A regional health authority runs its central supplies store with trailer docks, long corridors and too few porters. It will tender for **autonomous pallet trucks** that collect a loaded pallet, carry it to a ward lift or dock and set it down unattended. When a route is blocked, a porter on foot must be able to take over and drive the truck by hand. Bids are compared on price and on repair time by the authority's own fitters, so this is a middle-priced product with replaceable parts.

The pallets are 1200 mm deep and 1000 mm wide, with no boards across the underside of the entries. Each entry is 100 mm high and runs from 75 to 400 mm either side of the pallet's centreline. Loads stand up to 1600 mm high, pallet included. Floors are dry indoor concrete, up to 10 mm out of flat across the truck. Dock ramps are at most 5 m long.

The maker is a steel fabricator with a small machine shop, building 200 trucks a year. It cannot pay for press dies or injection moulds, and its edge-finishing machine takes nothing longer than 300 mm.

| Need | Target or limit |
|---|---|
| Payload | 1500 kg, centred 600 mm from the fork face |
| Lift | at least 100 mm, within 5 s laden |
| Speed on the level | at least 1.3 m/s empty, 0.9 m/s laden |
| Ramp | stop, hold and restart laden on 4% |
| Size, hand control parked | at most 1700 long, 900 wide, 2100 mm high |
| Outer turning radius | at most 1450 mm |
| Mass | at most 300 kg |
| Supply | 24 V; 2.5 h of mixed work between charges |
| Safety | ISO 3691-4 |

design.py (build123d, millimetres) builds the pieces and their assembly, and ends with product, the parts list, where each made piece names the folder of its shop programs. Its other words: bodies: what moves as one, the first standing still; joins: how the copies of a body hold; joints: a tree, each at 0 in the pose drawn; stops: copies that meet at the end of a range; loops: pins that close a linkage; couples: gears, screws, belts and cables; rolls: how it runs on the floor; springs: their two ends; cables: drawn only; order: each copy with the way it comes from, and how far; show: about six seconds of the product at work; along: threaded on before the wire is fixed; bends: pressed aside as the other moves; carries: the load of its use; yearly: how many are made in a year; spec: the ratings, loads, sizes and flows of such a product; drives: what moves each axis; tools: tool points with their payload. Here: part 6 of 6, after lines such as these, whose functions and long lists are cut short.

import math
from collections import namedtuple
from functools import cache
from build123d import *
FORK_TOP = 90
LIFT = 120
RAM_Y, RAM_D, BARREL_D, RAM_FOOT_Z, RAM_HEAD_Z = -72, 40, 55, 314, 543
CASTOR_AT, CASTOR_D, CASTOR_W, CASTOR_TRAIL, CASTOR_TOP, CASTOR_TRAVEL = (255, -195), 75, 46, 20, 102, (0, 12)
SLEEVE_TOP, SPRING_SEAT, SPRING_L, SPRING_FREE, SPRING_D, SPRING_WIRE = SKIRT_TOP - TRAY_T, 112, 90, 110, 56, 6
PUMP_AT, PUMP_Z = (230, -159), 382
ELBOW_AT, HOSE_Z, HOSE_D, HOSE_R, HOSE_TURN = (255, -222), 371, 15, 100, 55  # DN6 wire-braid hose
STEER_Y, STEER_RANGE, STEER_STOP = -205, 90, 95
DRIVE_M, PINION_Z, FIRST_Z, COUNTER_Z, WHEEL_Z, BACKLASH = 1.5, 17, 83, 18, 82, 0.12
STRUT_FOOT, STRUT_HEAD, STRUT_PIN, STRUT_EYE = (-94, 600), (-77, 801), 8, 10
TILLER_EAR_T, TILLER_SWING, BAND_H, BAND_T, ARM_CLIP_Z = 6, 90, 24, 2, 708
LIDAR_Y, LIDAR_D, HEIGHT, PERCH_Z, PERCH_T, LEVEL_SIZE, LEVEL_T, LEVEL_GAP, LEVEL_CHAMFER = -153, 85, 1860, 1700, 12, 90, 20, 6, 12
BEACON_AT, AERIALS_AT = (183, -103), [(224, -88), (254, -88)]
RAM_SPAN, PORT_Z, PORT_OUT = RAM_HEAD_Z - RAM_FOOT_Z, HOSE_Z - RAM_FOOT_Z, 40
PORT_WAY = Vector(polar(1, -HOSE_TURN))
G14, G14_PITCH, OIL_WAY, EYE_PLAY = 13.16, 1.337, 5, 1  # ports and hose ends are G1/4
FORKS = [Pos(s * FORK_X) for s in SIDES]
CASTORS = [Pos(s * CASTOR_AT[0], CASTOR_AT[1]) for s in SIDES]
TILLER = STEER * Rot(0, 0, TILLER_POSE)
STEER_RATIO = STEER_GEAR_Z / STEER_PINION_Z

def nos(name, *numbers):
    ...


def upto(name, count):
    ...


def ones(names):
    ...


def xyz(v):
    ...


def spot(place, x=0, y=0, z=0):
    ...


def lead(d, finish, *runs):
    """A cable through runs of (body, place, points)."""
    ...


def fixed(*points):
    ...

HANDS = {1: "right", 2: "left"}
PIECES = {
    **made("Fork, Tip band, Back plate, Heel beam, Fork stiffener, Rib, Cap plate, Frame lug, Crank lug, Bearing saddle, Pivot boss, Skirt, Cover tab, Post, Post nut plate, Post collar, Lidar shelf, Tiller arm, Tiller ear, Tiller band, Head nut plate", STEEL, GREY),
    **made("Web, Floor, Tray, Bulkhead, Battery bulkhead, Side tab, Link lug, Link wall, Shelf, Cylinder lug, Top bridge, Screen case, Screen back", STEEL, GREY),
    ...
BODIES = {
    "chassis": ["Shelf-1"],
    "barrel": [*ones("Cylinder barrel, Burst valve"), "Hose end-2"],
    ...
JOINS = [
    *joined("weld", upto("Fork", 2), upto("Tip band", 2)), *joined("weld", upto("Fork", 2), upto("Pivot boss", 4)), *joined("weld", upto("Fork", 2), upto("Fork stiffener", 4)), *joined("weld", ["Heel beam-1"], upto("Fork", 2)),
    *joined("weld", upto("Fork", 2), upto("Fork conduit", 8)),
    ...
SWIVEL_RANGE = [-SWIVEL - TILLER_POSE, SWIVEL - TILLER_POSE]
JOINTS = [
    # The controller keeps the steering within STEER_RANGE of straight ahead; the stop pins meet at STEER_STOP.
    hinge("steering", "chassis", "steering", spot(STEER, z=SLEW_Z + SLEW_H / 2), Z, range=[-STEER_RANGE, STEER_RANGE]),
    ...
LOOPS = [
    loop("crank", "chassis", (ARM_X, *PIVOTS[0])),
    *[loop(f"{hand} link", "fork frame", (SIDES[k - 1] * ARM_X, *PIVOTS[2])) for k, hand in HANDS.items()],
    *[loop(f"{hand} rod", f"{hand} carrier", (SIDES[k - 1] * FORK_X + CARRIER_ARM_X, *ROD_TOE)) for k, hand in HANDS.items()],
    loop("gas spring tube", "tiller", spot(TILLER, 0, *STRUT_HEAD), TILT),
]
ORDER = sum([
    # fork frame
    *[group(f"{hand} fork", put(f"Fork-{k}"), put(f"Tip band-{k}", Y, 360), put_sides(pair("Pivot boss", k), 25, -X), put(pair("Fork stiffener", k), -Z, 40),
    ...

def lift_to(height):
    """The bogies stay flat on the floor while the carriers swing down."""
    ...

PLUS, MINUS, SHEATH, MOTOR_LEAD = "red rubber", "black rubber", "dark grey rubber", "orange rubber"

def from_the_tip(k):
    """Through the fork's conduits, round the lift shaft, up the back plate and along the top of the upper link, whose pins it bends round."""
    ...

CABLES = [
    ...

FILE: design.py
    lead(4, SHEATH, fixed((-222, -294, 412), (-69, -324, 401), (38, -314, 397), (48, -311, 399), (56, -306, 405))),  # battery's state and the hand charger's pilot
    lead(5, SHEATH, *from_the_tip(1), fixed((161, -231, 433), (151, -263, 430), (128, -284, 424))),  # right tip sensor
    lead(5, SHEATH, *from_the_tip(2), fixed((-159, -235, 435), (-148, -268, 435), (-119, -295, 431), (-75, -309, 427), (-1, -308, 421), (48, -304, 418))),  # left tip sensor
    # post
    lead(6, SHEATH, fixed((18, -290, 435), (60, -294, 392), (218, -274, 350), (308, -147, 322), (328, -87, 348), (331, -58, 431), (325, -57, 700), (325, -57, 1500), (339, -65, 1740), (314, -75, 1773), (274, -91, 1780), (274, -132, 1778))),  # controller to lidar
    lead(6, SHEATH, fixed((8, -290, 435), (61, -288, 387), (224, -267, 363), (309, -142, 330), (319, -83, 353), (313, -56, 433), (313, -60, 700), (313, -60, 1200), (320, -85, 1424), (299, -87, 1469), (266, -88, 1487), (236, -108, 1484))),  # controller to screen
    lead(4, SHEATH, fixed((-2, -290, 435), (96, -305, 365), (258, -276, 341), (338, -82, 349), (342, -54, 436), (337, -62, 700), (337, -62, 1400), (328, -68, 1634), (325, -92, 1674), (325, -140, 1667))),  # controller to spot lamp
    lead(4, SHEATH, fixed((215, -108, 1526), (202, -97, 1539), (192, -97, 1550), (*BEACON_AT, 1561))),  # screen to beacon
    lead(3, MINUS, fixed((-168, -230, 496), (-124, -301, 447), (19, -311, 379), (225, -281, 373), (321, -131, 331), (330, -76, 349), (308, -53, 432), (304, -68, 700), (304, -68, 1200), (321, -78, 1428), (312, -87, 1462), (279, -93, 1492), (*AERIALS_AT[0], 1565))),  # network unit to aerial
    lead(3, MINUS, fixed((-168, -230, 504), (-135, -295, 481), (2, -299, 374), (70, -282, 382), (210, -283, 371), (288, -231, 353), (320, -118, 337), (324, -78, 370), (298, -76, 700), (298, -76, 1200), (309, -82, 1466), (272, -89, 1496), (*AERIALS_AT[1], 1565))),  # and to the other
]

product = {
    "name": "Autonomous pallet truck",
    "yearly": 200,
    "pieces": PIECES,
    "bodies": BODIES,
    "joins": JOINS,
    "joints": JOINTS,
    "loops": LOOPS,
    "couples": [
        {"follows": "countershaft", "drive": "drive wheel", "ratio": -WHEEL_Z / COUNTER_Z, "between": ones("Countershaft, Wheel gear")},
        {"follows": "rotor", "drive": "countershaft", "ratio": -FIRST_Z / PINION_Z, "between": ones("Motor pinion, First gear")},
        {"follows": "steering pinion", "drive": "steering", "ratio": -STEER_RATIO, "between": ones("Steering pinion, Steering gear")},
    ],
    "stops": [
        *[{"joint": "tiller", "at": at, "between": ones("Tiller ear, Tiller stop")} for at in (0, TILLER_SWING)],
        *[{"joint": "tiller swivel", "at": at, "between": ["Stop plate-1", stop]} for at, stop in zip(SWIVEL_RANGE, nos("Swivel stop", 2, 1))],
        *[{"joint": f"{hand} spring", "at": at, "between": [f"Castor pin-{k}", f"Castor sleeve-{k}"]} for k, hand in HANDS.items() for at in CASTOR_TRAVEL],
    ],
    "springs": [
        *[{"copy": f"Castor spring-{k}", "from": [f"{hand} plunger", spot(CASTORS[k - 1], z=SPRING_SEAT)], "to": ["chassis", spot(CASTORS[k - 1], z=SPRING_SEAT + SPRING_L)]} for k, hand in HANDS.items()],
        {"copy": "Gas spring rod-1", "from": ["tiller foot", spot(TILLER, 0, *STRUT_FOOT)], "to": ["tiller", spot(TILLER, 0, *STRUT_HEAD)]},
    ],
    "bends": [["Hose-1", "Hose end-2"]],
    "rolls": {"along": [0, 1, 0], "driven_by": "drive wheel",
              "wheels": [["drive wheel", "Tyre-1"], *[[f"roller {k}", f"Roller tread-{k}"] for k in (1, 2, 3, 4)], *[[f"{hand} castor", f"Castor wheel-{k}"] for k, hand in HANDS.items()]]},

    "drives": [
        {"joint": "drive wheel", "by": ones("Stator, Motor rotor"), "rated": 56, "peak": 156, "speed": 810, "brake": True},
        {"joint": "steering", "by": ones("Steering motor, Reducer shaft"), "rated": 115, "peak": 230, "speed": 90, "brake": False},
        {"joint": "lift", "by": ones("Cylinder barrel, Cylinder ram"), "rated": 19000, "peak": 20100, "speed": 28, "brake": True},  # no brake: the check and lowering valves hold the oil
    ],
    "tools": [{"on": f"Fork-{k}", "at": spot(FORKS[k - 1], 0, 600, FORK_TOP), "payload_kg": 750} for k in HANDS],
    "carries": [{"on": upto("Fork", 2), "newtons": 14700}],
    "cables": CABLES,
    "order": ORDER,
    "show": [
        {"move": {"drive wheel": -360}, "seconds": 1.5},
        *[lift_to(height) for height in (45, 80, 103, LIFT)],
        {"move": {"drive wheel": 0}, "seconds": 1.5},
        {"move": {"steering": STEER_RANGE, "tiller swivel": SWIVEL_RANGE[1], "tiller": 55}, "seconds": 1.2},
        {"move": {"steering": 0, "tiller swivel": 0, "tiller": 0}, "seconds": 1.2},
        *[lift_to(height) for height in (103, 80, 45, 0)],
    ],
    "spec": {"size": [790, 1515, HEIGHT], "grams": 265000, "volts": 24,
             "flows": [{"of": "hydraulic oil", "bar": 160, "bore": OIL_WAY, "in": [ELBOW_AT[0], PUMP_AT[1] - 25, HOSE_Z], "out": xyz(Vector(0, RAM_Y, HOSE_Z) + PORT_WAY * (PORT_OUT - 15))}]},
}
